**Product**
A 5x magnifier that stands on a rifle's accessory rail behind a red dot sight. It flips to the side when the shooter wants the plain dot.

**Who and why**
Sport shooters and hunters who use a red dot close in, but need to identify and place shots at 100 to 200 m without changing sights.

**View**
- Upright image, 5x within 5%, with no reticle
- Field at least 3.5 degrees
- Exit pupil at least 4.5 mm, for dusk
- Eye at least 45 mm behind the eyepiece
- Focus at least 2 dioptres each way
- Dot can be centred by at least 30 minutes of arc each way, up and sideways

**Fit**
- Rail to MIL-STD-1913: 21.2 mm wide, 45 degree faces, slots 5.23 mm wide and 3.0 mm deep at 10.01 mm pitch, including rails at the small end of the standard
- Optical axis 38 mm above the rail's top, level with the dot sight
- Length up to 140 mm, mass up to 400 g

**Handling**
- Flips to the right with one push of at most 40 N, no button, and stays in either position
- Flipped, it leaves the dot sight's line of sight open
- Goes on and off without tools; at most 70 N of thumb force
- Cannot come off the rail by snagging on clothing or brush

**Duty and environment**
- Light-recoiling rifles: 200 g on the optic, 20,000 shots
- 30 minutes under 1 m of water; no fogging inside from -20 to +50 °C

**Business**
- 1,500 a year, middle price
- Made by a precision machining shop and assembled by hand
- Tooling money covers fixtures and simple dies, not moulds or castings

The designer's answer:

**1. What the brief asks of the structure**

About 280 g of the product swings with the optic. At 200 g of recoil that is 0.28 × 200 × 9.81 = 550 N. I design for 700 N, about 250 g. The rifle jumps back, so the load pushes the optic forward on its mount, 38 mm above the rail. Hand loads are 40 N on the optic and 70 N on the lever.

**2. An upright image within 140 mm**

- *Negative eyepiece, no erector.* Short, but its field is too small. A 28 mm objective appears as a 5.6 mm disc 17 mm inside the eyepiece. From an eye 45 mm behind, that spans 5.6/62 rad, or 5.2 degrees, which is 1 degree of true field.
- *Relay lenses.* With a 20 mm relay the length is 104 + 4 × 20 + 21 = 205 mm.
- *Prisms.* Chosen: a Schmidt-Pechan pair, whose entry and exit lie in line. At 13 mm width it folds 60 mm of glass path, worth 38 mm of air, into 15.8 mm. That saves 22 mm of length.

The focal lengths are 104 and 21 mm: 4.95x. The objective is a 28 mm doublet with 26 mm clear. The eyepiece has two 24 mm doublets behind a biconcave flattener, which gives the long eye relief.

**3. Centring the dot without moving the mount**

Adjusters in the mount would need slides in two directions, each carrying 700 N. Inside the body only the prism cell has to move. Its rear is part of a 31.4 mm ball, held in a greased cone by a wave washer. Two screws at right angles bear on its front end, 19.9 mm from the ball's centre, and one spring opposite both keeps it against them. The screws have 0.5 mm pitch and one turn each way, so the cell tilts 0.5/19.9, or 1.4 degrees. The knob stops inward travel and a clip stops outward travel.

**4. Focus at the eyepiece**

One dioptre needs 21²/1000 = 0.44 mm. The barrel moves 1.5 mm each way on a 0.75 mm thread, two turns each way. Its grip and a stop ring limit it. A shim of 0.8 to 3.2 mm behind the objective takes up the glass tolerance, so zero lies at mid-travel.

**5. Where the flip axis goes**

The hinge runs parallel to the rail, 14 mm right of centre and 12.5 mm above the rail's top. With the hinge on the centreline, the flipped optic's lower knob would hang 18 mm below the rail's top, against the fore-end. The offset lifts it 14 mm, to 4 mm below.

**6. Staying put without a latch**

A button latch needs a second movement. Instead a spring of about 125 N (41.8 N/mm × 3 mm) pulls a cross pin into 120 degree notches in a sleeve. Each notch lies 0.6 mm past its stop, so the pin rests on a flank and presses the optic against that stop. Upright, the seat lies on the base; flipped, its flat heel does.

**7. The recoil path**

The seat's knuckle pushes forward on the base's front lug. The lug is 9 mm thick with an R1.5 root, and the fixed jaw runs on beneath it, 38 mm long in all. The seat is chamfered to clear that root throughout the flip. The seat's neck has R2.5 along its root and R5 at its ends. At 700 N I estimate 195 MPa in the lug and 180 MPa in the neck just under the skin, against about 200 MPa for 20,000 shots.

**8. Gripping the rail**

A thumb nut is slow and its grip varies. A cam lever repeats its setting.

- The lever pulls a cross bolt against a 24 mm moving jaw. The jaw's 45 degree faces pinch the rail and the base together and draw the base down.
- Four nested disc springs hold the load: 4 × 325 N at 0.19 mm, so about 1.1 kN at 0.16 mm. Bedding-in of 0.02 mm then costs an eighth of the grip; a rigid stack would lose far more.
- The bolt lies in a rail slot, 5.0 mm across its flats, and takes recoil there.
- The jaw can climb 0.75 mm to follow a small rail.
- The cam shuts 8 degrees past its highest point. A sprung plunger also locks the lever until its button is slid back 2 mm.

**9. Sealing**

Cords of 1 mm lie in 0.8 mm glands, a 20% squeeze. The barrel's 1.5 mm cord has 1.3 mm, 13%, which is light enough to turn. The inside is filled with nitrogen. Cell and barrel have vents so that it reaches them, and the mount screw holes are blind.

**Materials and making, at 1,500 a year**

- *Body:* 6061-T6 extrusion, turned, milled and anodised. The extrusion brings the turret guards and ribs. Cone, ball bore and rear thread are bored from the rear in one setting, so they stay in line.
- *Tube, cell, collar, barrel, rings:* aluminium, turned and anodised, with thread reliefs and seal lead-ins.
- *Knobs, riser, spacer plate:* aluminium, turned or milled, and anodised.
- *Turret bushes and screws:* brass, for clean fine threads.
- *Base, seat, jaw:* aluminium, milled and hard anodised, with inside corners at cutter radii.
- *Hinge shaft, sleeve, cap, bolt, lock plunger and button:* 42CrMo4. *Lever:* case-hardening steel. All are phosphated. A hardened spring steel washer takes the cam.
- *Springs:* coiled from wire.
- *Bought:* lenses, prisms, O-rings, wave washer, disc springs, pins, clips, screws and nut.

**Assembly**

1. Bond the prisms in the cell; fit cushion and lock ring.
2. Fit cell, wave washer and cell ring from the rear.
3. Build and fit both adjusters.
4. Build objective and eyepiece; screw them in. Check the focus at a collimator, change the shim if needed, then lock the threads.
5. Fit the bias spring and purge plug in the nitrogen chamber.
6. Bond the sleeve into the seat. Screw seat, plate and riser to the body with two M4 screws.
7. Join optic and base with the greased shaft, its cross pin already pressed in; then fit key pin, spring and cap.
8. Fit jaw springs, jaw and wear washer, then the bolt with the lever pinned to it, shim ring and disc springs; set the nut on a gauge rail.

**Check against the brief**

| Target | Verdict |
|---|---|
| Upright, 5x within 5%, no reticle | Met: the prisms erect the image; 4.95x by focal lengths |
| Field 3.5 degrees | To be tested; estimate 4.3 |
| Exit pupil 4.5 mm | To be tested; 26/4.95 = 5.3 mm on axis |
| Eye relief 45 mm | To be tested; estimate 51 mm at least |
| Focus 2 dioptres | To be tested; estimate 2.8 at the weaker end |
| Centring 30 minutes | To be tested; estimate 35 at least |
| Rail, including small ones | Slot met: the bolt is 5.0 mm wide and reaches 2.9 mm down, in 5.23 × 3.0 mm. Small rails not shown: the jaw follows 0.75 mm, and what the standard's smallest section needs has to be worked out |
| Axis 38 mm | Met: 38 mm |
| Length 140 mm | Met: 124 mm with focus fully out |
| Mass 400 g | Met: 360 g |
| Flip 40 N, stays put | To be tested; estimate 17 to 32 N greased |
| Open line of sight | Met for the line itself: the seat's edge stands 4.5 mm below and 7 mm right of it, and can hide the lower right corner of a large window |
| Lever 70 N | To be tested; friction gives 1100 × 0.15 × 7.8/27 = 48 N when shut; the cam's rise and the extra spring load at its highest point bring the peak to about 64 N |
| No tools, no snagging | Met: lever with sliding lock; only resetting the nut for a rail of another width takes a spanner |
| 200 g, 20,000 shots | To be tested; lug about 153 MPa at 550 N |
| Water, fogging | To be tested |
| Middle price | Not costed |

**Weak spots**

- The lug and neck begin to yield locally at roughly 260 to 340 g. The product must not be sold for hard-recoiling rifles or with a 500 g rating.
- If the hinge runs dry, the flip takes over 40 N. That misses the brief and stays open: a greasing interval must be set, or the sleeve given a dry lubricant.
- A coin in the knob can force the turret's clip stop. This isn't solved yet; the outward stop must be made stronger before release.
- Only its flats and the bias spring keep the prism cell from rolling. The shot test must show whether recoil turns it; if so, the cell needs a key.
- The 3 mm spacer plate cannot be left out without shorter mount screws.

design.py (build123d, millimetres) builds the pieces and their assembly, and ends with product, the parts list, where each made piece names the folder of its shop programs. Its other words: bodies: what moves as one, the first standing still; joins: how the copies of a body hold; joints: a tree, each at 0 in the pose drawn; after: joints that move first; holds_by: the pair that keeps a setting, or hand, or load; flexible: thin and springy; stops: copies that meet at the end of a range; followers: pushed along until they touch; springs: their two ends; order: each copy with the way it comes from, and how far; show: about six seconds of the product at work; stands: false if it is held, hung or bolted down; mounted: what a wall, door or bench holds; comes_out: pulls right out; bends: pressed aside as the other moves; yearly: how many are made in a year; spec: the ratings, loads, sizes and flows of such a product; turn: leaves its place by turning. Part 1 of 2:

FILE: design.py
"""5x flip-to-side magnifier on a quick-release rail mount."""
from collections import namedtuple
from math import copysign, cos, radians, sin, sqrt, tan

from build123d import *


# Round pieces are drawn about their own z. Outlines are (diameter, z) with z rising; a third number is the
# radius of an arc that ends there, convex above 0. Stations along the optical axis count from the body's front face.
Thread = namedtuple("Thread", "d pitch lo hi")
Groove = namedtuple("Groove", "d lo hi")
Ring = namedtuple("Ring", "outer inner length")
Coil = namedtuple("Coil", "wire outer coils free fitted")
Flutes = namedtuple("Flutes", "count width depth")
Doublet = namedtuple("Doublet", "d r1 t1 r2 t2 r3")  # from the front; a radius above 0 is convex toward the front
BOTTOM = (Align.CENTER, Align.CENTER, Align.MIN)
TOP = (Align.CENTER, Align.CENTER, Align.MAX)


def sag(radius, d):
    """How far a sphere lies behind its vertex at diameter d."""
    return radius - copysign(sqrt(radius**2 - d**2 / 4), radius)


AXIS_Z = 44
SPANNER_W, SPANNER_DEPTH = 1.6, 0.8  # slots in rings and bushes
FLUTE_R = 1.6
PRESS = 0.02  # interference of pins

# Optics: f 104 objective, Schmidt-Pechan prisms, f 21 eyepiece of a flattener and two doublets: 5x, field 4.3 degrees, eye 51 to 54 behind the grip
OBJECTIVE, OBJECTIVE_X = Doublet(28, 60.7, 6.4, -44.5, 2.8, -178), -27.7
PRISM, PRISM_HALF, PRISM_BEVEL, FOIL = 13, 11.4, 2.5, 0.1  # width, half height, bevel, air gap; the roof passes a beam of 10.3
PRISM_L = PRISM * (1 + sqrt(2)) / 2 + FOIL * sqrt(2)
FLATTENER_D, FLATTENER_R, FLATTENER_T, LAND = 12, 17.5, 2, 1  # hollow faces end in a flat land
FIELD_LENS, EYE_LENS = Doublet(24, -32.5, 3, 47, 7, -19.1), Doublet(24, 57, 1.5, 31.5, 6.5, -40)

# Front tube
TUBE_D, TUBE_L, TUBE_BORE, LENS_STOP = 32, 30.5, 24, 26.4
SEAL_GAP, SEAL_MOUTH, SEAL_LEAD = 1.6, 0.8, 1  # for a cord of 1 mm: gland and lead-in on the diameter, length of the lead-in
TUBE_THREAD, TUBE_SEAL = Thread(28, 0.5, 2.4, 6.5), Groove(26.7, SEAL_LEAD, 2.4)
OBJECTIVE_THREAD, OBJECTIVE_RELIEF = Thread(29, 0.5, -TUBE_L, -26), Groove(29.2, -26, -24.8)
OBJECTIVE_SEAL = Groove(OBJECTIVE.d + SEAL_GAP, -22.4, -21)
FOCUS_SHIM = Ring(OBJECTIVE.d, LENS_STOP, 2)  # picked at the collimator from lengths of 0.8 to 3.2, to set 0 dioptres at mid-travel
OBJECTIVE_SEAT = OBJECTIVE_X + OBJECTIVE.t1 + OBJECTIVE.t2 + sag(OBJECTIVE.r3, LENS_STOP) + FOCUS_SHIM.length
OBJECTIVE_RING = Ring(OBJECTIVE_THREAD.d, 26, 3)
OBJECTIVE_RING_X = OBJECTIVE_X + sag(OBJECTIVE.r1, OBJECTIVE_RING.inner)
TUBE_OUT = [(TUBE_D - 0.6, -TUBE_L), (TUBE_D, 0.3 - TUBE_L), (TUBE_D, -0.2), (TUBE_D - 0.4, 0), (TUBE_THREAD.d, 0),
            (TUBE_THREAD.d, TUBE_THREAD.hi - 0.4), (TUBE_THREAD.d - 0.8, TUBE_THREAD.hi)]
TUBE_IN = [(OBJECTIVE_THREAD.d, -TUBE_L), (OBJECTIVE_THREAD.d, OBJECTIVE_RELIEF.hi), (OBJECTIVE.d + 0.1, OBJECTIVE_RELIEF.hi),
           (OBJECTIVE.d + 0.1, OBJECTIVE_SEAT), (LENS_STOP, OBJECTIVE_SEAT), (LENS_STOP, -3), (TUBE_BORE, -1.8), (TUBE_BORE, TUBE_THREAD.hi)]

# Body: an extrusion with two turret guards and two flat ribs; x is its right side and y its top
BODY_L, CORE_R, BLANK_D, BLANK_BORE = 76, 19, 47, 22
GUARD_H, GUARD_HALF, GUARD_FLANK = 22, 5.6, 30
RIB_HALF, RIB_FLANK, ROOT_R = 7.3, 24, 1.5
KEY_W, KEY_H = 8, 3  # tongue that locates the riser
NOSE_CONE, TAIL_CONE, WAIST_D, WAIST_X, SHELL_D, SHELL_X = 40, 30, 35.6, 43.8, 36.8, 51.8
RAMP_H, RAMP_ANGLE, RIB_RAMP_H = 16.7, 16.5, 16.5  # heights at the front face
POCKET_H, POCKET_HALF, POCKET_X = 16.9, 4.8, 31.7
CHANNEL_H, CHANNEL_HALF = 20.3, 2.4
TURRET_X, TURRET_H, TURRET_SEAT_D = 26.1, 19.5, 16.2
MOUNT_X, MOUNT_CORE, MOUNT_TAP_DEPTH = (11, 27), 3.3, 7.2
BALL_X, BALL_D, BALL_CONE, CELL_ROOM_D, CELL_ROOM_X = 46, 31.4, 25, 27.8, 30
BALL_BORE = BALL_D + 0.06
FRONT_RELIEF, REAR_RELIEF = Groove(28.2, 6.8, 8), Groove(33.2, 53.5, 55)
FRONT_THREAD = Thread(TUBE_THREAD.d, TUBE_THREAD.pitch, 2.7, FRONT_RELIEF.lo)
REAR_THREAD = Thread(33, 0.5, REAR_RELIEF.hi, BODY_L - 2.7)
FRONT_GLAND, REAR_GLAND = TUBE_SEAL.d + SEAL_GAP, REAR_THREAD.d + 0.3


def ball_seat(d):
    """How far from the ball's centre the cone of its seat has diameter d."""
    return (BALL_D / cos(radians(BALL_CONE)) - d) / 2 / tan(radians(BALL_CONE))


BODY_OUT = [(TUBE_D, 0), (BLANK_D, (BLANK_D - TUBE_D) / 2 * tan(radians(NOSE_CONE))),
            (BLANK_D, WAIST_X - (BLANK_D - WAIST_D) / 2 / tan(radians(TAIL_CONE))), (WAIST_D, WAIST_X), (SHELL_D, SHELL_X),
            (SHELL_D, BODY_L - 0.6), (SHELL_D - 1.2, BODY_L, 0.6)]
BODY_IN = [(FRONT_GLAND + SEAL_MOUTH, 0), (FRONT_GLAND, SEAL_LEAD), (FRONT_GLAND, FRONT_THREAD.lo), (FRONT_THREAD.d, FRONT_THREAD.lo),
           (FRONT_THREAD.d, FRONT_RELIEF.hi), (TUBE_BORE, FRONT_RELIEF.hi), (TUBE_BORE, CELL_ROOM_X), (CELL_ROOM_D, CELL_ROOM_X),
           (CELL_ROOM_D, BALL_X - ball_seat(CELL_ROOM_D)), (BALL_BORE, BALL_X - ball_seat(BALL_BORE)), (BALL_BORE, REAR_RELIEF.lo),
           (REAR_THREAD.d, REAR_RELIEF.lo), (REAR_THREAD.d, REAR_THREAD.hi), (REAR_GLAND, REAR_THREAD.hi),
           (REAR_GLAND, BODY_L - SEAL_LEAD), (REAR_GLAND + SEAL_MOUTH, BODY_L)]

# Prism cell, about the centre of its ball, which a wave washer holds in its greased cone with 28 N
CELL_D, CELL_FRONT, CELL_END, NOSE_D, NOSE_END, NOSE_FLAT, NOSE_BORE = 26.4, -15.2, 6.5, 21.5, -25, 10, 15.5
FLAT_END, PRISM_SEAT, PRISM_CORNER, BOND_LINE = -16, -13.5, 3, 0.1
VENT_D, CELL_VENT_Z = 1.5, -11  # vents let the nitrogen into cell and barrel
CELL_RELIEF = Groove(25.2, 2.5, 3.7)
CELL_THREAD = Thread(25, 0.5, CELL_RELIEF.hi, CELL_END)
CELL_OUT = [(NOSE_D - 0.6, NOSE_END), (NOSE_D, NOSE_END + 0.3), (NOSE_D, CELL_FRONT), (CELL_D - 1.2, CELL_FRONT), (CELL_D, CELL_FRONT + 0.6),
            (CELL_D, -sqrt(BALL_D**2 - CELL_D**2) / 2), (sqrt(BALL_D**2 - 4 * CELL_END**2), CELL_END, BALL_D / 2)]
CELL_IN = [(NOSE_BORE, NOSE_END), (NOSE_BORE, PRISM_SEAT - 1.5), (PRISM - 0.6, PRISM_SEAT - 1.5), (PRISM - 0.6, CELL_RELIEF.lo),
           (CELL_THREAD.d, CELL_RELIEF.lo), (CELL_THREAD.d, CELL_END)]
PRISM_RING, CUSHION_SEAT = Ring(CELL_THREAD.d, PRISM + 1, 3.8), Groove(20.2, 0, 1.5)  # it seats on the cell; only its rubber cushion meets the glass
WAVE, WAVE_T = Ring(29.6, 24.7, 1.9), 0.4  # 2.6 high when free
CELL_RING, WAVE_SEAT = Ring(REAR_THREAD.d, 25, 5), Groove(30, 0, BALL_X + CELL_END + WAVE.length - REAR_RELIEF.lo)

# Bias spring, and the plug of the purge port that holds it, from the plug's seat
BIAS_ANGLE, BIAS_SEAT, BIAS_SEAT_D, BIAS_SPRING = 225, 8.6, 6.2, Coil(0.8, 5.2, 5, 11.2, 7.8)
PLUG_SEAT, PLUG_D, PLUG_H, PLUG_BORE = BIAS_SEAT + BIAS_SPRING.fitted, 11, 1.7, 5.7
PLUG_THREAD, PLUG_RELIEF = Thread(9, 0.75, -4, -1.2), Groove(7.9, -1.2, 0)
PLUG_OUT = [(PLUG_THREAD.d - 1.1, PLUG_THREAD.lo), (PLUG_THREAD.d, PLUG_THREAD.lo + 0.55), (PLUG_THREAD.d, 0), (PLUG_D, 0), (PLUG_D, PLUG_H)]

# Turret, from the floor of its seat
ADJUST_TRAVEL, BUSH_D, BUSH_H, BUSH_BORE = 0.5, 12, 4, 6.8
BUSH_THREAD, BUSH_RELIEF = Thread(10, 0.75, -5.4, -1.3), Groove(8.8, -1.3, 0)
BUSH_NUT = Thread(6, 0.5, BUSH_THREAD.lo, -0.2)
BUSH_OUT = [(BUSH_THREAD.d - 1.1, BUSH_THREAD.lo), (BUSH_THREAD.d, BUSH_THREAD.lo + 0.55), (BUSH_THREAD.d, 0), (BUSH_D, 0), (BUSH_D, BUSH_H - 0.3), (BUSH_D - 0.6, BUSH_H)]
BUSH_IN = [(BUSH_NUT.d, BUSH_NUT.lo), (BUSH_NUT.d, BUSH_NUT.hi), (BUSH_BORE, BUSH_NUT.hi), (BUSH_BORE, BUSH_H - SEAL_LEAD), (BUSH_BORE + SEAL_MOUTH, BUSH_H)]
BUSH_NOTCH_R = 4.4  # the spanner notches end clear of the seal's lead-in
ADJUSTER_TIP, ADJUSTER_TOP, ADJUSTER_AF, ADJUSTER_STEM, KEYED = NOSE_FLAT - TURRET_H, 6.5, 5, 5, 2
CLIP_T, CLIP_D, CLIP_Z = 0.6, 7, BUSH_THREAD.lo - ADJUST_TRAVEL  # DIN 6799 3.2, backed by the thickest stem that it takes
CLIP_GROOVE, ADJUSTER_RELIEF, ADJUSTER_SEAL = Groove(3.2, CLIP_Z - CLIP_T, CLIP_Z + 0.05), Groove(5.2, -0.7, 0.5), Groove(5.2, 1.2, 2.6)
ADJUSTER_THREAD = Thread(BUSH_NUT.d, BUSH_NUT.pitch, -5, ADJUSTER_RELIEF.lo)
ADJUSTER_TAP, ADJUSTER_CORE = Thread(2.5, 0.45, 0.2, ADJUSTER_TOP), 2.05
ADJUSTER_OUT = [(1.2, ADJUSTER_TIP), (ADJUSTER_STEM, ADJUSTER_TIP + 0.6), (ADJUSTER_STEM, ADJUSTER_THREAD.lo),
                (ADJUSTER_THREAD.d, ADJUSTER_THREAD.lo + 0.5), (ADJUSTER_THREAD.d, ADJUSTER_RELIEF.hi), (BUSH_BORE - 0.1, ADJUSTER_RELIEF.hi),
                (BUSH_BORE - 0.1, ADJUSTER_TOP - 0.2), (BUSH_BORE - 0.5, ADJUSTER_TOP)]
KNOB_Z, KNOB_D, KNOB_DECK, KNOB_H, KNOB_TURN = 2.9, 16.5, 6, 8, 37
KNOB_SLOT, KNOB_WELL, KNOB_FLUTES, FLUTE_PHASE = 2.1, 6, Flutes(8, 4.1, 0.95), 15
KNOB_SKIRT, KNOB_HOLE, KNOB_SINK = BUSH_H + ADJUST_TRAVEL - KNOB_Z, 2.7, 5.6
KNOB_WAIST = [(KNOB_D, 1.6), (KNOB_D - 1.8, 2.2), (KNOB_D - 1.8, 2.9), (KNOB_D, 3.5)]
KNOB_OUT = [(KNOB_D - 1.7, 0), (KNOB_D, 0.7), *KNOB_WAIST, (KNOB_D, 4.8), (13.7, KNOB_DECK), (12.8, KNOB_DECK), (7.2, KNOB_H, 5)]
KNOB_IN = [(BUSH_D + 0.4, 0), (BUSH_D + 0.4, KNOB_SKIRT), (KNOB_HOLE, KNOB_SKIRT), (KNOB_HOLE, KNOB_DECK - (KNOB_SINK - KNOB_HOLE) / 2),
           (KNOB_SINK, KNOB_DECK), (KNOB_WELL, KNOB_DECK), (KNOB_WELL, KNOB_H)]

# Diopter collar, from the body's rear face; barrel, from BARREL_X. Its travel gives -4.5 to +2.8 dioptres
FOCUS_TRAVEL, COLLAR_D, COLLAR_L, COLLAR_BORE = 1.5, 35, 6.5, 30
COLLAR_SEAL = Groove(REAR_GLAND - SEAL_GAP, -2.4, -SEAL_LEAD)
COLLAR_THREAD = Thread(REAR_THREAD.d, REAR_THREAD.pitch, -7, COLLAR_SEAL.lo)
COLLAR_NUT = Thread(28, 0.75, COLLAR_THREAD.lo, -1.5)
COLLAR_LINE = Groove(COLLAR_D - 0.8, 1.4, 2)
COLLAR_OUT = [(COLLAR_THREAD.d - 0.8, COLLAR_THREAD.lo), (COLLAR_THREAD.d, COLLAR_THREAD.lo + 0.4), (COLLAR_THREAD.d, 0), (COLLAR_D, 0),
              (COLLAR_D, COLLAR_L - 0.3), (COLLAR_D - 0.6, COLLAR_L)]
COLLAR_IN = [(COLLAR_NUT.d, COLLAR_NUT.lo), (COLLAR_NUT.d, COLLAR_NUT.hi), (COLLAR_BORE, COLLAR_NUT.hi), (COLLAR_BORE, COLLAR_L - 1.3), (COLLAR_BORE + 1, COLLAR_L)]
BARREL_X, BARREL_L, GRIP_D, GRIP_ROOT, GRIP_FLUTES = 58.5, 33.5, 35, 32.4, Flutes(16, 4.5, 1.1)
GRIP_Z = BODY_L + COLLAR_L + FOCUS_TRAVEL - BARREL_X
STOP_Z = BODY_L + COLLAR_THREAD.lo - FOCUS_TRAVEL - BARREL_X
STOP_RELIEF, FOCUS_RELIEF, BARREL_SEAL = Groove(25.2, STOP_Z - 1.2, STOP_Z), Groove(26.8, 17.5, 19), Groove(27.4, 19.6, 21.6)
STOP_THREAD, FOCUS_THREAD = Thread(26, 0.5, 4.5, STOP_RELIEF.lo), Thread(COLLAR_NUT.d, COLLAR_NUT.pitch, STOP_Z, FOCUS_RELIEF.lo)
BARREL_NOSE, BARREL_NOSE_D, BARREL_BORE, BARREL_VENT_Z = -3.5, 23, 20, 2.6
FIELD_STOP, FIELD_LENS_SEAT, EYE_BORE = Groove(8.8, 0.45, 1.3), 11.3, EYE_LENS.d + 0.1
EYE_SEAL, EYE_RELIEF = Groove(EYE_LENS.d + SEAL_GAP, 25.8, 27.2), Groove(25.2, 28.6, 29.8)
EYE_THREAD = Thread(25, 0.5, EYE_RELIEF.hi, 33)
STOP_RING, EYE_SPACER, EYE_RING = Ring(30, STOP_THREAD.d, 4), Ring(EYE_LENS.d, 22.4, 5.2), Ring(EYE_THREAD.d, 22.4, 3)
FLATTENER_Z = FIELD_STOP.lo - sag(FLATTENER_R, FLATTENER_D - 2 * LAND) - FLATTENER_T
FIELD_LENS_Z = FIELD_LENS_SEAT - sag(FIELD_LENS.r1, FIELD_LENS.d - 2 * LAND)
EYE_SPACER_Z = FIELD_LENS_Z + FIELD_LENS.t1 + FIELD_LENS.t2 + sag(FIELD_LENS.r3, EYE_SPACER.inner)
EYE_LENS_Z = EYE_SPACER_Z + EYE_SPACER.length - sag(EYE_LENS.r1, EYE_SPACER.inner)
EYE_RING_Z = EYE_LENS_Z + EYE_LENS.t1 + EYE_LENS.t2 + sag(EYE_LENS.r3, EYE_RING.inner)
BARREL_OUT = [(BARREL_NOSE_D - 0.6, BARREL_NOSE), (BARREL_NOSE_D, BARREL_NOSE + 0.3), (BARREL_NOSE_D, STOP_THREAD.lo - 0.8), (STOP_THREAD.d, STOP_THREAD.lo + 0.7), (STOP_THREAD.d, STOP_Z),
              (FOCUS_THREAD.d - 1, STOP_Z), (FOCUS_THREAD.d, STOP_Z + 0.5), (FOCUS_THREAD.d, FOCUS_RELIEF.hi), (COLLAR_BORE - 0.1, FOCUS_RELIEF.hi),
              (COLLAR_BORE - 0.1, GRIP_Z), (GRIP_ROOT, GRIP_Z), (GRIP_ROOT, GRIP_Z + 1.2), (GRIP_D, GRIP_Z + 2.2), (GRIP_D, BARREL_L - 0.8), (GRIP_ROOT, BARREL_L)]
BARREL_IN = [(FLATTENER_D + 0.05, BARREL_NOSE), (FLATTENER_D + 0.05, FIELD_STOP.lo), (FIELD_STOP.d, FIELD_STOP.lo), (FIELD_STOP.d, FIELD_STOP.hi),
             (BARREL_BORE, FIELD_STOP.hi), (BARREL_BORE, FIELD_LENS_SEAT), (EYE_BORE, FIELD_LENS_SEAT), (EYE_BORE, EYE_RELIEF.lo),
             (EYE_THREAD.d, EYE_RELIEF.lo), (EYE_THREAD.d, EYE_THREAD.hi), (EYE_THREAD.d + 1, EYE_THREAD.hi), (EYE_THREAD.d + 4, BARREL_L)]

# Rail clamp for MIL-STD-1913 (21.2 wide, 45 degree faces, slots 5.23 x 3); x counts from the cross bolt
BOLT_X, RAIL_TOP, RAIL_VEE_Y, RAIL_VEE_Z, LIP_Y = 23.5, 6, 11.3, 3.63, 8.7
LIP_Z = RAIL_VEE_Z - (RAIL_VEE_Y - LIP_Y)
BASE_TOP, BASE_FRONT, BASE_REAR, BASE_LEFT, BASE_EAR, BASE_RIGHT = 11.8, -23, 17.5, -10.3, -7.7, 20.5
JAW_L, JAW_Y, JAW_VEE_Z, JAW_CHAMFER, JAW_PLAY = 24, -15, 8.17, 0.9, 0.1
JAW_HOLE, JAW_HOLE_Z = 6.8, 5.75  # wide and low, so that the jaw can climb 0.75 to grip the smallest rail
WASHER, WASHER_SEAT_D, WASHER_SEAT_DEPTH = Ring(9.4, 6, 1.5), 10.2, 1.3  # hardened face for the cam; it floats in its seat
WASHER_Y = JAW_Y + WASHER_SEAT_DEPTH - WASHER.length
BASE_CHAMFER = BASE_TOP - JAW_VEE_Z - (BASE_LEFT + RAIL_VEE_Y - JAW_PLAY)
JAW_SPRING, JAW_SPRING_X, JAW_SPRING_Z, JAW_SPRING_Y = Coil(0.4, 3, 10, 14, 9), 8, 8.4, -12.1
BOLT_D, BOLT_AF, BOLT_SHANK, EYE_R, EYE_T, EYE_NECK = 5.8, 5, 26, 3.6, 3.8, 8.1
EYE_LOBE, EYE_BLANK, EYE_ROOT = 1.6, 11, 3.5  # a lobe in the fork lifts the lock plunger and carries its notch, clear of the eye's ring
BOLT_THREAD, BOLT_HOLE, BOLT_SLOT, BOLT_SLOT_END = Thread(5, 0.8, 39.5, 49.3), 5.2, BOLT_AF + 0.25, 7.5
# Nested disc springs keep the grip. They are drawn off the rail, unloaded; on it the nut is set so that the shut cam presses them 0.16: 1.1 kN
DISC, DISC_CONE, DISCS, DISC_SHIM, DISC_SEAT_Y = Ring(10, 5.2, 0.5), 0.25, 4, Ring(10, 5, 0.5), 18  # DIN 2093 A10 and DIN 988
DISC_Y = DISC_SEAT_Y + DISC_SHIM.length
NUT_Y = DISC_Y + DISCS * DISC.length + DISC_CONE

# Lever, about its pivot, closed: the tail points along x and the cam's flat faces y
CAM_SHUT, CAM_OPEN, CAM_R, LEVER_OPEN = 6.25, 3.8, 3.4, 178  # it shuts 8 degrees past its highest point
PIVOT_Y, PIVOT_D, PIVOT_BORE = WASHER_Y - CAM_SHUT, 3, 3.04
HEAD_H, NECK_H, TAIL_H, HEAD_CHAMFER, HEAD_X, NECK_X, BEND_X = 10, 8.4, 7.6, 0.5, 7.5, 12, 21
LEVER_SIDE, LEVER_BACK, LEVER_TIP, FORK_W, FORK_X = -2.65, 3.7, 30.8, 4, 5.4
RIB_R, RIB_DEPTH, RIB_PITCH = 1.6, 0.25, 2.3
LOCK_TRAVEL, LOCK_D, LOCK_NOSE, LOCK_NOTCH, LOCK_TIP, LOCK_SHOULDER, LOCK_END = 2, 3.6, 2.4, 2.7, 3.5, 5.3, 14
STEM_D, STEM_X, STEM_END = 2, 11.5, 1.4
LOCK_SPRING = Coil(0.35, 3.3, 6, 9, 6)
LOCK_OUT = [(LOCK_NOSE - 0.3, LOCK_TIP), (LOCK_NOSE, LOCK_TIP + 0.15), (LOCK_NOSE, LOCK_SHOULDER), (LOCK_D - 0.4, LOCK_SHOULDER), (LOCK_D, LOCK_SHOULDER + 0.2), (LOCK_D, LOCK_END)]
BUTTON_FRONT, BUTTON_REAR, BUTTON_LOW, BUTTON_HIGH, BUTTON_H, BUTTON_Y = -2.2, 6.2, 1.2, 2.9, 6.8, LEVER_SIDE - 0.05

# Seat, spacer plate and riser
SEAT_FRONT, SEAT_REAR, SEAT_HALF, SEAT_T, PLATE_T = -22.3, 17, 7, 5, 3
RISER_Z, MOUNT_D, MOUNT_HOLE, MOUNT_SINK = BASE_TOP + SEAT_T + PLATE_T, 4, 4.5, 9
RISER_T, SEAM = AXIS_Z - CORE_R - RISER_Z, 0.4

# Flip hinge, packed with grease: the shaft's head carries the front of the knuckle, and its stem runs in the sleeve
HINGE_Y, HINGE_Z, LUG_R, LUG_FRONT, LUG_REAR = 14, 18.5, 6.5, -26, 28.5
LUG_ROOT = 1.5  # the front lug takes the recoil: the radius at its root, and the chamfer on the seat that clears it
KNUCKLE_R, KNUCKLE, KNUCKLE_PLAY, HEEL = 6.4, (-17, 7), 0.05, 2.5  # the heel's flat begins so far above the axis
NECK_R, NECK_ROOT = 5, 2.5  # the seat's neck carries the recoil: radii at its ends and along its top
SEAT_EDGE, PLATE_EDGE = HINGE_Y - LUG_R - NECK_R, HINGE_Y - KNUCKLE_R - NECK_ROOT  # right edges, at the feet of those radii
HINGE_BORE, SHAFT_D, SHAFT_PLAY, SPRING_FLOOR = 9, 5, 0.06, 10.5
SLEEVE, FLANGE_D, FLANGE_T, FLANGE_FLAT = Ring(HINGE_BORE - 0.05, SHAFT_D, 15.5), 12.4, 1.5, 4.8  # the flat keys it against a step of the seat
SLEEVE_X = KNUCKLE[1] - SLEEVE.length
UNDERCUT_R, UNDERCUT_L = 0.5, 2  # run-out for the grinding wheel
SLEEVE_OUT = [(FLANGE_D, 0), (FLANGE_D, FLANGE_T), (SLEEVE.outer, FLANGE_T), (SLEEVE.outer - 2 * UNDERCUT_R, FLANGE_T + UNDERCUT_R, -UNDERCUT_R),
              (SLEEVE.outer, FLANGE_T + UNDERCUT_L), (SLEEVE.outer, SLEEVE.length)]
NOTCH_DEPTH, NOTCH_FLANK, NOTCH_LEAD = 1.3, 30, 0.6  # each notch lies 0.6 past its stop, so that the pin rests along a flank
NOTCHES = [(0, NOTCH_LEAD), (90, -NOTCH_LEAD), (180, NOTCH_LEAD), (270, -NOTCH_LEAD)]
PIN_D, PIN_L, KEY_PIN_L, KEY_PIN_Z, DETENT_TRAVEL = 2.5, 8, 12, -11, 0.9
PIN_X = SLEEVE_X + NOTCH_DEPTH - PIN_D / 2 / cos(radians(NOTCH_FLANK)) - NOTCH_LEAD * tan(radians(NOTCH_FLANK))
HINGE_SPRING, HINGE_CAP = Coil(1.6, 8.6, 4, 15.6, 12.6), Ring(HINGE_BORE - 0.2, 4, 5.4)
SHAFT_HEAD, SHAFT_END = (-13.1, -2), SPRING_FLOOR + HINGE_SPRING.fitted - PIN_X  # from the cross pin
SHAFT_RELIEF = Groove(3, SHAFT_END, SHAFT_END + 1.2)
SHAFT_THREAD = Thread(HINGE_CAP.inner, 0.5, SHAFT_RELIEF.hi, SHAFT_END + HINGE_CAP.length - SPANNER_DEPTH - 0.2)
JOURNAL_D, SHAFT_STEM = HINGE_BORE - SHAFT_PLAY, SHAFT_D - SHAFT_PLAY
SHAFT_OUT = [(JOURNAL_D - 0.6, SHAFT_HEAD[0]), (JOURNAL_D, SHAFT_HEAD[0] + 0.3), (JOURNAL_D, SHAFT_HEAD[1] - 0.3), (JOURNAL_D - 0.6, SHAFT_HEAD[1]),
             (SHAFT_STEM, SHAFT_HEAD[1]), (SHAFT_STEM, SHAFT_END), (SHAFT_THREAD.d, SHAFT_END), (SHAFT_THREAD.d, SHAFT_THREAD.hi - 0.4), (SHAFT_THREAD.d - 0.8, SHAFT_THREAD.hi)]
BOLT_OUT = [(EYE_BLANK, -EYE_R - 0.3), (EYE_BLANK, EYE_ROOT - (EYE_BLANK - BOLT_D) / 2), (BOLT_D, EYE_ROOT), (BOLT_D, BOLT_SHANK), (BOLT_THREAD.d, BOLT_SHANK + 0.4),
            (BOLT_THREAD.d, BOLT_THREAD.hi - 0.55), (BOLT_THREAD.d - 1.1, BOLT_THREAD.hi)]


def half_section(outside, inside=None, grooves=(), recesses=()):
    """Half the section of a round piece, with grooves outside and recesses inside."""
    inside = inside or [(0, outside[0][1]), (0, outside[-1][1])]
    points = [*outside, *reversed(inside), outside[0]]
    with BuildSketch(Plane.XZ) as section:
        with BuildLine():
            for (d0, z0, *_), (d1, z1, *radius) in zip(points, points[1:]):
                if radius:
                    RadiusArc((d0 / 2, z0), (d1 / 2, z1), -radius[0])
                elif (d0, z0) != (d1, z1):
                    Line((d0 / 2, z0), (d1 / 2, z1))
        make_face()
        for groove in grooves:
            with Locations((groove.d / 2, groove.lo)):
                Rectangle(5, groove.hi - groove.lo, align=Align.MIN, mode=Mode.SUBTRACT)
        for recess in recesses:
            with Locations((0, recess.lo)):
                Rectangle(recess.d / 2, recess.hi - recess.lo, align=Align.MIN, mode=Mode.SUBTRACT)
    return section.sketch


def ring_outside(ring, lead=0.35):
    return [(ring.outer - 2 * lead, 0), (ring.outer, lead), (ring.outer, ring.length)]


def ring_inside(ring, seat=None):
    mouth = [(seat.d, 0), (seat.d, seat.hi), (ring.inner, seat.hi)] if seat else [(ring.inner, 0)]
    return [*mouth, (ring.inner, ring.length)]


def rounded(points):
    """A polygon whose corners (x, y, radius) are rounded."""
    with BuildSketch() as outline:
        Polygon(*[p[:2] for p in points], align=None)
        for x, y, radius in (p for p in points if len(p) == 3):
            fillet(outline.vertices().sort_by_distance((x, y, 0))[0], radius)
    return outline.sketch


def flutes(d, size, phase=0):
    with BuildSketch() as notches:
        with PolarLocations(d / 2 - size.depth + 2, size.count, start_angle=phase):
            RectangleRounded(4, size.width, FLUTE_R)
    return notches.sketch


def plain_ring(ring):
    with BuildPart() as part:
        revolve(half_section(ring_outside(ring), ring_inside(ring)), Axis.Z)
    return part.part


def slotted_ring(ring, seat=None):
    """A threaded ring that bears at z = 0, with spanner slots in its other face."""
    with BuildPart() as part:
        revolve(half_section(ring_outside(ring), ring_inside(ring, seat)), Axis.Z)
        with Locations((0, 0, ring.length)):
            Box(2 * ring.outer, SPANNER_W, SPANNER_DEPTH, align=TOP, mode=Mode.SUBTRACT)
    return part.part


def coil(size):
    with BuildPart() as spring:
        Cylinder(size.outer / 2, size.fitted, align=BOTTOM)
        Cylinder(size.outer / 2 - size.wire, size.fitted, align=BOTTOM, mode=Mode.SUBTRACT)
    return spring.part


def radial(angle, distance, z=0):
    """The plane that looks outward at an angle about z; its x runs along z."""
    out = Vector(cos(radians(angle)), sin(radians(angle)), 0)
    return Plane(out * distance + Vector(0, 0, z), x_dir=(0, 0, 1), z_dir=out)


def body_section():
    with BuildSketch() as section:
        Circle(CORE_R)
        with PolarLocations(0, 2, 0, 180):
            foot = GUARD_HALF + 8 * tan(radians(GUARD_FLANK))
            Polygon((GUARD_H, -GUARD_HALF), (GUARD_H, GUARD_HALF), (GUARD_H - 8, foot), (GUARD_H - 8, -foot), align=None)
        with PolarLocations(0, 2, 180, 180):
            foot = RIB_HALF + 4 * tan(radians(RIB_FLANK))
            Polygon((CORE_R, -RIB_HALF), (CORE_R, RIB_HALF), (CORE_R - 4, foot), (CORE_R - 4, -foot), align=None)
        with Locations((0, -CORE_R)):
            Rectangle(KEY_W, 2 * KEY_H)
        fillet([v for v in section.vertices() if abs(Vector(v).length - CORE_R) < 0.01 and min(abs(v.X), abs(v.Y)) > 1], ROOT_R)
        fillet([v for v in section.vertices() if Vector(v).length > CORE_R + 1], 0.4)
    return section.sketch


def make_body():
    with BuildPart() as body:
        extrude(body_section(), BODY_L)
        revolve(half_section(BODY_OUT, BODY_IN, recesses=[FRONT_RELIEF, REAR_RELIEF]), Axis.Z, mode=Mode.INTERSECT)
        for angle, height in ((0, RAMP_H), (90, RAMP_H), (180, RIB_RAMP_H)):  # ramps
            with Locations(radial(angle, height).location * Rot(0, -RAMP_ANGLE, 0)):
                Box(50, 30, 10, align=BOTTOM, mode=Mode.SUBTRACT)
        for angle in (45, 135):
            with BuildSketch(radial(angle, POCKET_H)):
                SlotCenterToCenter(2 * POCKET_X, 2 * POCKET_HALF)
            extrude(amount=3, taper=-45, mode=Mode.SUBTRACT)
        for angle in (0, 90):  # channel and turret seat in each guard
            with BuildSketch(radial(angle, CHANNEL_H, TURRET_X)):
                Rectangle(40, 2 * CHANNEL_HALF)
            extrude(amount=2, taper=-45, mode=Mode.SUBTRACT)
            with Locations(radial(angle, TURRET_H, TURRET_X)):
                Cylinder(TURRET_SEAT_D / 2, 4, align=BOTTOM, mode=Mode.SUBTRACT)
                Hole(BUSH_THREAD.d / 2, 10)
        with Locations(radial(BIAS_ANGLE, CORE_R, TURRET_X)):
            CounterBoreHole(PLUG_THREAD.d / 2, PLUG_D / 2 + 0.1, CORE_R - PLUG_SEAT, 9)
        with Locations(*[radial(270, CORE_R + KEY_H, x) for x in MOUNT_X]):
            Hole(MOUNT_D / 2, MOUNT_TAP_DEPTH)
            Hole(MOUNT_CORE / 2, MOUNT_TAP_DEPTH + 1.1)
    return body.part


def make_front_tube():
    with BuildPart() as tube:
        revolve(half_section(TUBE_OUT, TUBE_IN, [TUBE_SEAL], [OBJECTIVE_RELIEF, OBJECTIVE_SEAL]), Axis.Z)
    return tube.part


def make_objective_ring():
    return slotted_ring(OBJECTIVE_RING)


def make_focus_shim():
    return plain_ring(FOCUS_SHIM)


def prism_pocket():
    with BuildSketch() as pocket:
        RectangleRounded(PRISM + 2 * BOND_LINE, 2 * (PRISM_HALF + BOND_LINE), PRISM_CORNER)
    return pocket.sketch


def make_prism_cell():
    with BuildPart() as cell:
        revolve(half_section(CELL_OUT, CELL_IN, recesses=[CELL_RELIEF]), Axis.Z)
        extrude(Plane.XY.offset(PRISM_SEAT) * prism_pocket(), CELL_RELIEF.lo - PRISM_SEAT, mode=Mode.SUBTRACT)
        with Locations(*[radial(angle, NOSE_FLAT, FLAT_END) for angle in (0, 90)]):  # flats for the adjusting screws
            Box(12, 12, 2, align=(Align.MAX, Align.CENTER, Align.MIN), mode=Mode.SUBTRACT)
        with Locations(radial(BIAS_ANGLE, BIAS_SEAT, TURRET_X - BALL_X)):
            Cylinder(BIAS_SEAT_D / 2, 3, align=BOTTOM, mode=Mode.SUBTRACT)
        with Locations(radial(270, CELL_D / 2, CELL_VENT_Z)):
            Hole(VENT_D / 2, 3)
    return cell.part


def make_prism_ring():
    return slotted_ring(PRISM_RING, CUSHION_SEAT)


def make_cell_ring():
    return slotted_ring(CELL_RING, WAVE_SEAT)


def make_purge_plug():
    with BuildPart() as plug:
        revolve(half_section(PLUG_OUT, grooves=[PLUG_RELIEF]), Axis.Z)
        Cylinder(PLUG_BORE / 2, -PLUG_THREAD.lo, align=TOP, mode=Mode.SUBTRACT)
        with Locations((0, 0, PLUG_H)):
            Box(2 * PLUG_D, SPANNER_W, SPANNER_DEPTH, align=TOP, mode=Mode.SUBTRACT)
    return plug.part


def make_turret_bush():
    with BuildPart() as bush:
        revolve(half_section(BUSH_OUT, BUSH_IN, [BUSH_RELIEF]), Axis.Z)
        with BuildSketch(Plane.XY.offset(BUSH_H)):
            with PolarLocations(BUSH_NOTCH_R + 2, 2):
                SlotOverall(4, SPANNER_W)
        extrude(amount=-SPANNER_DEPTH, mode=Mode.SUBTRACT)
    return bush.part


def make_adjusting_screw():
    with BuildPart() as screw:
        revolve(half_section(ADJUSTER_OUT, grooves=[CLIP_GROOVE, ADJUSTER_RELIEF, ADJUSTER_SEAL]), Axis.Z)
        with Locations(Plane.XY.offset(ADJUSTER_TOP)):
            Hole(ADJUSTER_TAP.d / 2, ADJUSTER_TAP.hi - ADJUSTER_TAP.lo)
            Hole(ADJUSTER_CORE / 2, ADJUSTER_TAP.hi - ADJUSTER_TAP.lo + 0.7)
            with GridLocations(0, ADJUSTER_AF + 2, 1, 2):  # flats that drive it
                Box(BUSH_BORE, 2, KEYED + 0.2, align=TOP, mode=Mode.SUBTRACT)
    return screw.part


def knob_socket():
    with BuildSketch() as socket:
        RectangleRounded(BUSH_BORE + 0.7, ADJUSTER_AF + 0.05, FLUTE_R)
    return socket.sketch


def make_knob():
    with BuildPart() as knob:
        revolve(half_section(KNOB_OUT, KNOB_IN), Axis.Z)
        extrude(flutes(KNOB_D, KNOB_FLUTES, FLUTE_PHASE), KNOB_H, mode=Mode.SUBTRACT)
        extrude(knob_socket(), ADJUSTER_TOP - KNOB_Z, mode=Mode.SUBTRACT)
        with Locations((0, 0, KNOB_DECK)):
            with PolarLocations(0, 2, 0, 180):
                Box(KNOB_D, KNOB_SLOT, KNOB_H, align=BOTTOM, mode=Mode.SUBTRACT)
    return knob.part


def make_diopter_collar():
    with BuildPart() as collar:
        revolve(half_section(COLLAR_OUT, COLLAR_IN, [COLLAR_SEAL, COLLAR_LINE]), Axis.Z)
    return collar.part


def make_diopter_barrel():
    with BuildPart() as barrel:
        revolve(half_section(BARREL_OUT, BARREL_IN, [STOP_RELIEF, FOCUS_RELIEF, BARREL_SEAL], [EYE_SEAL, EYE_RELIEF]), Axis.Z)
        extrude(Plane.XY.offset(GRIP_Z) * flutes(GRIP_D, GRIP_FLUTES, 180 / GRIP_FLUTES.count), BARREL_L - GRIP_Z, mode=Mode.SUBTRACT)
        with Locations(radial(270, BARREL_NOSE_D / 2, BARREL_VENT_Z)):
            Hole(VENT_D / 2, 3)
    return barrel.part


def make_stop_ring():
    return slotted_ring(STOP_RING)


def make_eyepiece_spacer():
    return plain_ring(EYE_SPACER)


def make_eyepiece_ring():
    return slotted_ring(EYE_RING)


def seat_plan(right=SEAT_HALF):
    """Outline of riser and spacer plate, with the holes of the mount screws."""
    with BuildSketch() as plan:
        with Locations((SEAT_FRONT, -SEAT_HALF)):
            RectangleRounded(SEAT_REAR - SEAT_FRONT, SEAT_HALF + right, 0.5, align=Align.MIN)
        with Locations(*[(x - BOLT_X, 0) for x in MOUNT_X]):
            Circle(MOUNT_HOLE / 2, mode=Mode.SUBTRACT)
    return plan.sketch


def make_riser():
    with BuildPart() as riser:
        extrude(seat_plan(), RISER_T)
        chamfer(riser.faces().sort_by(Axis.Z)[0].outer_wire().edges(), SEAM)
        with Locations((0, 0, RISER_T)):
            Box(60, KEY_W + 0.2, KEY_H + 0.1, align=TOP, mode=Mode.SUBTRACT)
    return riser.part


def make_spacer_plate():
    with BuildPart() as plate:
        extrude(seat_plan(PLATE_EDGE), PLATE_T)
    return plate.part

def seat_section():
    """The seat's extrusion, from its underside. The flat on the upper right is the heel that stops the flip."""
    axis, inner, outer = HINGE_Z - BASE_TOP, HINGE_Y - KNUCKLE_R, HINGE_Y + KNUCKLE_R
    return rounded([(-SEAT_HALF, 0, 0.4), (SEAT_HALF, 0), (outer, axis - KNUCKLE_R + 0.2, KNUCKLE_R - 0.2), (outer, axis + 1), (HINGE_Y + axis, axis + HEEL),
                    (HINGE_Y + axis, axis + KNUCKLE_R, 0.4), (inner, axis + KNUCKLE_R, KNUCKLE_R - 1), (inner, SEAT_T, NECK_ROOT), (-SEAT_HALF, SEAT_T, 0.6)])


def make_seat():
    (lo, hi), axis = KNUCKLE, HINGE_Z - BASE_TOP
    with BuildPart() as seat:
        extrude(Plane.YZ.offset(SEAT_FRONT) * seat_section(), SEAT_REAR - SEAT_FRONT, dir=(1, 0, 0))
        with BuildSketch():  # room for the lugs
            with Locations((lo - 15, SEAT_EDGE + 15), (hi + 15, SEAT_EDGE + 15)):
                RectangleRounded(30, 30, NECK_R)
        extrude(amount=15, mode=Mode.SUBTRACT)
        with BuildLine():  # chamfer from the neck round to the heel, clear of the front lug's root
            neck = TangentArc((lo - NECK_R, SEAT_EDGE), (lo, SEAT_EDGE + NECK_R), tangent=(1, 0))
            turn = TangentArc((lo, HINGE_Y, 0), (lo, HINGE_Y + axis, axis), tangent=(0, 1, 0))
            Line((SEAT_FRONT, SEAT_EDGE), neck @ 0)
            Line(neck @ 1, turn @ 0)
            Line(turn @ 1, turn @ 1 + (0, 0, axis))
        with BuildSketch(Plane.YZ.offset(SEAT_FRONT)):
            Polygon((SEAT_EDGE + 1, -1), (SEAT_EDGE + 1, LUG_ROOT + 1), (SEAT_EDGE - LUG_ROOT - 1, -1), align=None)
        sweep(mode=Mode.SUBTRACT)
        with Locations((hi - FLANGE_T, HINGE_Y - FLANGE_FLAT - 0.05, 0)):  # step for the sleeve's flange
            Box(5, 15, 15, align=Align.MIN, mode=Mode.SUBTRACT)
        with Locations(Plane.YZ):
            with Locations((HINGE_Y, axis)):
                Hole(HINGE_BORE / 2)
        with Locations(*[Pos(x - BOLT_X, 0, 0.1) * Rot(180, 0, 0) for x in MOUNT_X]):
            CounterSinkHole(MOUNT_HOLE / 2, MOUNT_SINK / 2, counter_sink_angle=90)
    return seat.part


def base_section(stock=0):
    """The base's extrusion; with stock on the faces that bear on the rail."""
    under, inner = RAIL_TOP - stock, HINGE_Y - LUG_R
    groove = [(LIP_Y - stock, under, 0.4), (LIP_Y - stock, 0, 0.4)] if stock else [(RAIL_VEE_Y, under), (RAIL_VEE_Y, RAIL_VEE_Z), (LIP_Y, LIP_Z), (LIP_Y, 0)]
    return rounded([(BASE_LEFT, under), *groove, (BASE_RIGHT, 0, 1), (BASE_RIGHT, HINGE_Z + LUG_R, LUG_R - 0.1), (inner, HINGE_Z + LUG_R, LUG_R - 0.1),
                    (inner, BASE_TOP, 0.4), (BASE_LEFT + BASE_CHAMFER, BASE_TOP), (BASE_LEFT, BASE_TOP - BASE_CHAMFER)])


def base_plan():
    end, lug = JAW_L / 2, HINGE_Y - LUG_R - 1
    return rounded([(BASE_FRONT, BASE_EAR, 4), (-end - 4.5, BASE_EAR, 6), (-end - 0.5, BASE_LEFT), (-end - 0.5, BASE_LEFT - 2), (end, BASE_LEFT - 2), (end, -4, 3.5),
                    (BASE_REAR, -4, 1.5), (BASE_REAR, lug, 4), (LUG_REAR, lug, 0.5), (LUG_REAR, BASE_RIGHT + 2),
                    (LUG_FRONT, BASE_RIGHT + 2), (LUG_FRONT, lug + 1.5, 1), (BASE_FRONT, lug, 3.5)])


def make_base():
    gap = (KNUCKLE[0] - KNUCKLE_PLAY, KNUCKLE[1] + KNUCKLE_PLAY)
    with BuildPart() as base:
        extrude(Plane.YZ.offset(LUG_FRONT) * base_section(), LUG_REAR - LUG_FRONT, dir=(1, 0, 0))
        extrude(base_plan(), HINGE_Z + LUG_R, mode=Mode.INTERSECT)
        with Locations((JAW_L, 0)):  # the fixed jaw ends with the moving one at the rear, and runs on under the front lug
            Box(JAW_L, 50, RAIL_TOP, align=BOTTOM, mode=Mode.SUBTRACT)
        with BuildSketch(Plane.XZ):  # gap for the knuckle
            add(rounded([(gap[0], BASE_TOP, LUG_ROOT), (gap[1], BASE_TOP), (gap[1], BASE_TOP + 20), (gap[0], BASE_TOP + 20)]))
        extrude(amount=-BASE_RIGHT, mode=Mode.SUBTRACT)
        with Locations(Location((gap[0], HINGE_Y, HINGE_Z), (0, -90, 0))):
            Cylinder(HINGE_BORE / 2, 10, align=BOTTOM, mode=Mode.SUBTRACT)
        with Locations(Location((LUG_REAR, HINGE_Y, HINGE_Z), (0, 90, 0))):
            CounterBoreHole(SHAFT_D / 2, HINGE_BORE / 2, LUG_REAR - SPRING_FLOOR, LUG_REAR - KNUCKLE[1])
        with Locations(Plane.ZX.offset(BASE_RIGHT)):
            with Locations((HINGE_Z, PIN_X + KEY_PIN_Z)):
                Hole((PIN_D - PRESS) / 2, 2 * LUG_R + 1)
            with Locations((RAIL_TOP, 0)):
                CounterBoreHole(BOLT_HOLE / 2, DISC.outer / 2 + 0.1, BASE_RIGHT - DISC_SEAT_Y, BASE_RIGHT - BOLT_SLOT_END + 3)
        with BuildSketch(Plane.XY.offset(RAIL_TOP)):  # slot that keys the cross bolt
            with Locations((0, BOLT_SLOT_END - 15)):
                SlotOverall(30, BOLT_SLOT, rotation=90)
        extrude(amount=BOLT_D / 2 + 0.1, mode=Mode.SUBTRACT)
        with Locations(*[Location((x, JAW_SPRING_Y + JAW_SPRING.fitted, JAW_SPRING_Z), (90, 0, 0)) for x in (-JAW_SPRING_X, JAW_SPRING_X)]):
            Cylinder(JAW_SPRING.outer / 2 + 0.1, JAW_SPRING.fitted, align=BOTTOM, mode=Mode.SUBTRACT)
    return base.part


def make_jaw():
    with BuildPart() as jaw:
        with BuildSketch(Plane.YZ):
            Polygon((JAW_Y, 0), (-LIP_Y, 0), (-LIP_Y, LIP_Z), (-RAIL_VEE_Y, RAIL_VEE_Z), (-RAIL_VEE_Y, JAW_VEE_Z), (-LIP_Y, JAW_VEE_Z + RAIL_VEE_Y - LIP_Y),
                    (-LIP_Y, BASE_TOP), (JAW_Y + JAW_CHAMFER, BASE_TOP), (JAW_Y, BASE_TOP - JAW_CHAMFER), align=None)
        extrude(amount=JAW_L / 2, both=True)
        with Locations(Location((0, JAW_Y, JAW_HOLE_Z), (90, 0, 0))):
            CounterBoreHole(JAW_HOLE / 2, WASHER_SEAT_D / 2, WASHER_SEAT_DEPTH)
        with Locations(*[Location((x, JAW_SPRING_Y, JAW_SPRING_Z), (-90, 0, 0)) for x in (-JAW_SPRING_X, JAW_SPRING_X)]):
            Cylinder(JAW_SPRING.outer / 2 + 0.3, 5, align=BOTTOM, mode=Mode.SUBTRACT)
    return jaw.part


def washer_plan():
    with BuildSketch() as plan:
        Circle(WASHER.outer / 2)
        Circle(WASHER.inner / 2, mode=Mode.SUBTRACT)
    return plan.sketch


def make_wear_washer():
    with BuildPart() as washer:
        extrude(washer_plan(), WASHER.length)
    return washer.part


def make_cross_bolt():
    """Along z from the pivot, which runs along x; the flats of the shank take recoil in the rail's slot."""
    with BuildPart() as bolt:
        revolve(half_section(BOLT_OUT), Axis.Z)
        with BuildSketch(Plane.YZ):  # round end of the eye, with its lobe
            add(rounded([(-EYE_R, -EYE_R, EYE_R), (EYE_R + EYE_LOBE, -EYE_R, EYE_R), (EYE_R + EYE_LOBE, BOLT_THREAD.hi), (-EYE_R, BOLT_THREAD.hi)]))
        extrude(amount=EYE_BLANK, both=True, mode=Mode.INTERSECT)
        with BuildSketch(Plane.XZ):  # cheeks of the eye
            with Locations((EYE_T / 2 + 2, EYE_NECK - 7), (-EYE_T / 2 - 2, EYE_NECK - 7)):
                RectangleRounded(4, 14, FLUTE_R)
        extrude(amount=EYE_BLANK, both=True, mode=Mode.SUBTRACT)
        with Locations(*[radial(angle, BOLT_AF / 2, EYE_NECK) for angle in (90, 270)]):
            Box(BOLT_SHANK, 10, 3, align=(Align.MIN, Align.CENTER, Align.MIN), mode=Mode.SUBTRACT)
        with Locations(Plane.YZ):
            Hole((PIVOT_D - PRESS) / 2)
        with Locations(radial(90, LOCK_TIP)):  # notch for the lock plunger
            Box(LOCK_NOTCH, EYE_BLANK, 3, align=BOTTOM, mode=Mode.SUBTRACT)
    return bolt.part


def ribs(edge, count, side, start):
    """Scallops that leave ribs along an edge, on its left (1) or right (-1)."""
    places = [(start + k * RIB_PITCH) / edge.length for k in range(count)]
    with BuildSketch() as scallops:
        with Locations(*[edge @ t + (edge % t).rotate(Axis.Z, 90 * side) * (RIB_R - RIB_DEPTH) for t in places]):
            Circle(RIB_R)
    return scallops.sketch


def head_plan():
    return rounded([(-CAM_OPEN, -CAM_OPEN, CAM_OPEN), (1, -CAM_OPEN, 5), (HEAD_X, LEVER_SIDE), (HEAD_X, CAM_SHUT, 0.8), (-CAM_OPEN, CAM_SHUT, CAM_R)])


def lever_plan(ribbed=True):
    with BuildSketch() as plan:
        with BuildLine():
            neck = Polyline((BEND_X, LEVER_SIDE), (HEAD_X, LEVER_SIDE), (HEAD_X, LEVER_BACK), (14, LEVER_BACK))
            back = TangentArc(neck @ 1, (LEVER_TIP - 0.6, -1.4), tangent=(1, 0))
            face = TangentArc(neck @ 0, (LEVER_TIP, -5.2), tangent=(1, 0))
            RadiusArc(back @ 1, face @ 1, 3)
        make_face()
        add(head_plan())
        fillet(plan.vertices().sort_by_distance((HEAD_X, LEVER_BACK, 0))[0], RIB_R)
        fillet(plan.vertices().sort_by_distance((HEAD_X, LEVER_SIDE, 0))[0], RIB_R)
        if ribbed:
            add([ribs(back, 4, 1, 8.5), ribs(face, 4, -1, 1.4)], mode=Mode.SUBTRACT)
    return plan.sketch


def make_lever():
    with BuildPart() as lever:
        extrude(head_plan(), HEAD_H / 2, both=True)
        chamfer(lever.edges().group_by(Axis.Z)[0] + lever.edges().group_by(Axis.Z)[-1], HEAD_CHAMFER)
        extrude(lever_plan(), NECK_H / 2, both=True)
        with Locations((NECK_X, 0, TAIL_H / 2 + 1), (NECK_X, 0, -TAIL_H / 2 - 1)):
            Box(30, 20, 2, align=(Align.MIN, Align.CENTER, Align.CENTER), mode=Mode.SUBTRACT)
        with Locations((FORK_X, 0, 0)):
            Box(12, 20, FORK_W, align=(Align.MAX, Align.CENTER, Align.CENTER), mode=Mode.SUBTRACT)
        Hole(PIVOT_BORE / 2)
        with Locations(Plane.YZ):
            Cylinder(LOCK_D / 2 + 0.05, LOCK_END + LOCK_SPRING.fitted, align=BOTTOM, mode=Mode.SUBTRACT)
        with BuildSketch(Plane.XZ):  # slot for the button's stem
            with Locations((STEM_X + LOCK_TRAVEL / 2, 0)):
                SlotOverall(LOCK_TRAVEL + STEM_D, STEM_D + 0.2)
        extrude(amount=5, mode=Mode.SUBTRACT)
    return lever.part


def make_lock_plunger():
    with BuildPart() as plunger:
        revolve(half_section(LOCK_OUT), Axis.Z)
        with Locations(Plane.YZ):
            with Locations((0, STEM_X)):
                Hole(STEM_D / 2)
    return plunger.part


def button_plan():
    with BuildSketch() as plan:
        add(rounded([(BUTTON_FRONT, 0), (BUTTON_FRONT, -BUTTON_LOW, 0.4), (BUTTON_REAR, -BUTTON_HIGH, 0.9), (BUTTON_REAR, 0)]))
        add(ribs(Edge.make_line((BUTTON_FRONT, -BUTTON_LOW), (BUTTON_REAR, -BUTTON_HIGH)), 3, -1, 1.6), mode=Mode.SUBTRACT)
    return plan.sketch


def make_lock_button():
    with BuildPart() as button:
        extrude(button_plan(), BUTTON_H / 2, both=True)
        with Locations(Plane.ZX):
            Cylinder((STEM_D + PRESS) / 2, STEM_END - BUTTON_Y, align=BOTTOM)
    return button.part


def make_hinge_shaft():
    with BuildPart() as shaft:
        revolve(half_section(SHAFT_OUT, grooves=[SHAFT_RELIEF]), Axis.Z)
        with Locations((0, 0, KEY_PIN_Z + PIN_D / 2 + DETENT_TRAVEL)):  # slot for the key pin
            Box(10, PIN_D + 0.05, 10, align=TOP, mode=Mode.SUBTRACT)
        with Locations(Plane.YZ):
            Hole((PIN_D - PRESS) / 2)
    return shaft.part


def make_notched_sleeve():
    with BuildPart() as sleeve:
        revolve(half_section(SLEEVE_OUT, ring_inside(SLEEVE)), Axis.Z)
        with Locations(radial(0, FLANGE_FLAT)):
            Box(2 * FLANGE_T, FLANGE_D, 3, align=BOTTOM, mode=Mode.SUBTRACT)
        half = NOTCH_DEPTH / tan(radians(NOTCH_FLANK))
        for angle, lead in NOTCHES:
            with BuildSketch(radial(angle, 0, SLEEVE.length)):
                Polygon((0, -lead - half), (0, half - lead), (-NOTCH_DEPTH, -lead), align=None)
            extrude(amount=SLEEVE.outer, mode=Mode.SUBTRACT)
    return sleeve.part


def make_hinge_cap():
    return slotted_ring(HINGE_CAP)


# Bought parts

def lens(d, front_r, t, rear_r, lands=(0, 0)):
    """A lens from its front vertex; a radius above 0 is convex toward the front."""
    with BuildPart() as glass:
        with BuildSketch(Plane.XZ):
            with BuildLine():
                rims = []
                for z, r, land in zip((0, t), (front_r, rear_r), lands):
                    face = TangentArc((0, z), (d / 2 - land, z + sag(r, d - 2 * land)), tangent=(1, 0))
                    rims.append((Line(face @ 1, face @ 1 + (land, 0)) if land else face) @ 1)
                Line(*rims)
                Line((0, 0), (0, t))
            make_face()
        revolve(axis=Axis.Z)
    return glass.part


def doublet(size):
    """The front and the rear glass of a cemented pair."""
    return lens(size.d, size.r1, size.t1, size.r2, (LAND * (size.r1 < 0), 0)), Pos(0, 0, size.t1) * lens(size.d, size.r2, size.t2, size.r3)


def prism_part(outline):
    """A slice of the prism pair, from its side view (height, length)."""
    with BuildPart() as glass:
        with BuildSketch():
            blank = Rectangle(PRISM, 2 * PRISM_HALF)
            chamfer(blank.vertices(), PRISM_BEVEL)
        extrude(amount=PRISM_L)
        with BuildSketch(Plane.YZ):
            Polygon(*outline, align=None)
        extrude(amount=PRISM, both=True, mode=Mode.INTERSECT)
    return glass.part


def make_prisms():
    """Half-penta prism, foil and roof prism."""
    half, gap, slope = PRISM / 2, FOIL * sqrt(2), tan(radians(22.5))
    reach = PRISM_L - gap
    first = prism_part([(half, 0), (half - reach, reach), (-half - PRISM * slope, PRISM), (-half, 0)])
    foil = prism_part([(half, 0), (half, gap), (half - reach, PRISM_L), (half - reach, reach)])
    with BuildPart() as second:
        add(prism_part([(half, gap), (half + reach, PRISM_L), (half - reach, PRISM_L)]))
        with BuildSketch(Plane((0, half, gap), x_dir=(1, 0, 0), z_dir=(0, slope, 1))):  # the 90 degree roof, along its ridge
            Polygon((0, 0), (-30, -30), (30, -30), align=None)
        extrude(amount=30, both=True, mode=Mode.INTERSECT)
    return first, foil - Box(PRISM - 2, reach - 3, 40).moved(Pos(0, half - reach / 2)), second.part


def o_ring(bore, cord):
    with BuildPart() as ring:
        Torus((bore + cord) / 2, cord / 2)
    return ring.part


def make_wave_washer():
    rise, turns = (WAVE.length - WAVE_T) / 2, [radians(a) for a in range(0, 360, 10)]
    rims = [Edge.make_spline([(d / 2 * cos(a), d / 2 * sin(a), rise + rise * cos(3 * a)) for a in turns], periodic=True) for d in (WAVE.inner, WAVE.outer)]
    with BuildPart() as washer:
        extrude(Face.make_surface_from_curves(*rims), amount=WAVE_T, dir=(0, 0, 1))
    return washer.part


def conical_ring(ring, cone=0):
    """A disc spring that stands on its outer edge, or a flat shim."""
    with BuildPart() as disc:
        revolve(half_section([(ring.outer, 0), (ring.outer, ring.length)], [(ring.inner, cone), (ring.inner, cone + ring.length)]), Axis.Z)
    return disc.part


def countersunk_screw(d, length, key, head):
    outline = [(0.8 * d, -length), (d, 0.1 * d - length), (d, (d - head) / 2), (head, 0)]
    with BuildPart() as screw:
        revolve(half_section(outline), Axis.Z)
        with BuildSketch():
            RegularPolygon(key / 2, 6, major_radius=False)
        extrude(amount=-0.7 * key, mode=Mode.SUBTRACT)
    return screw.part
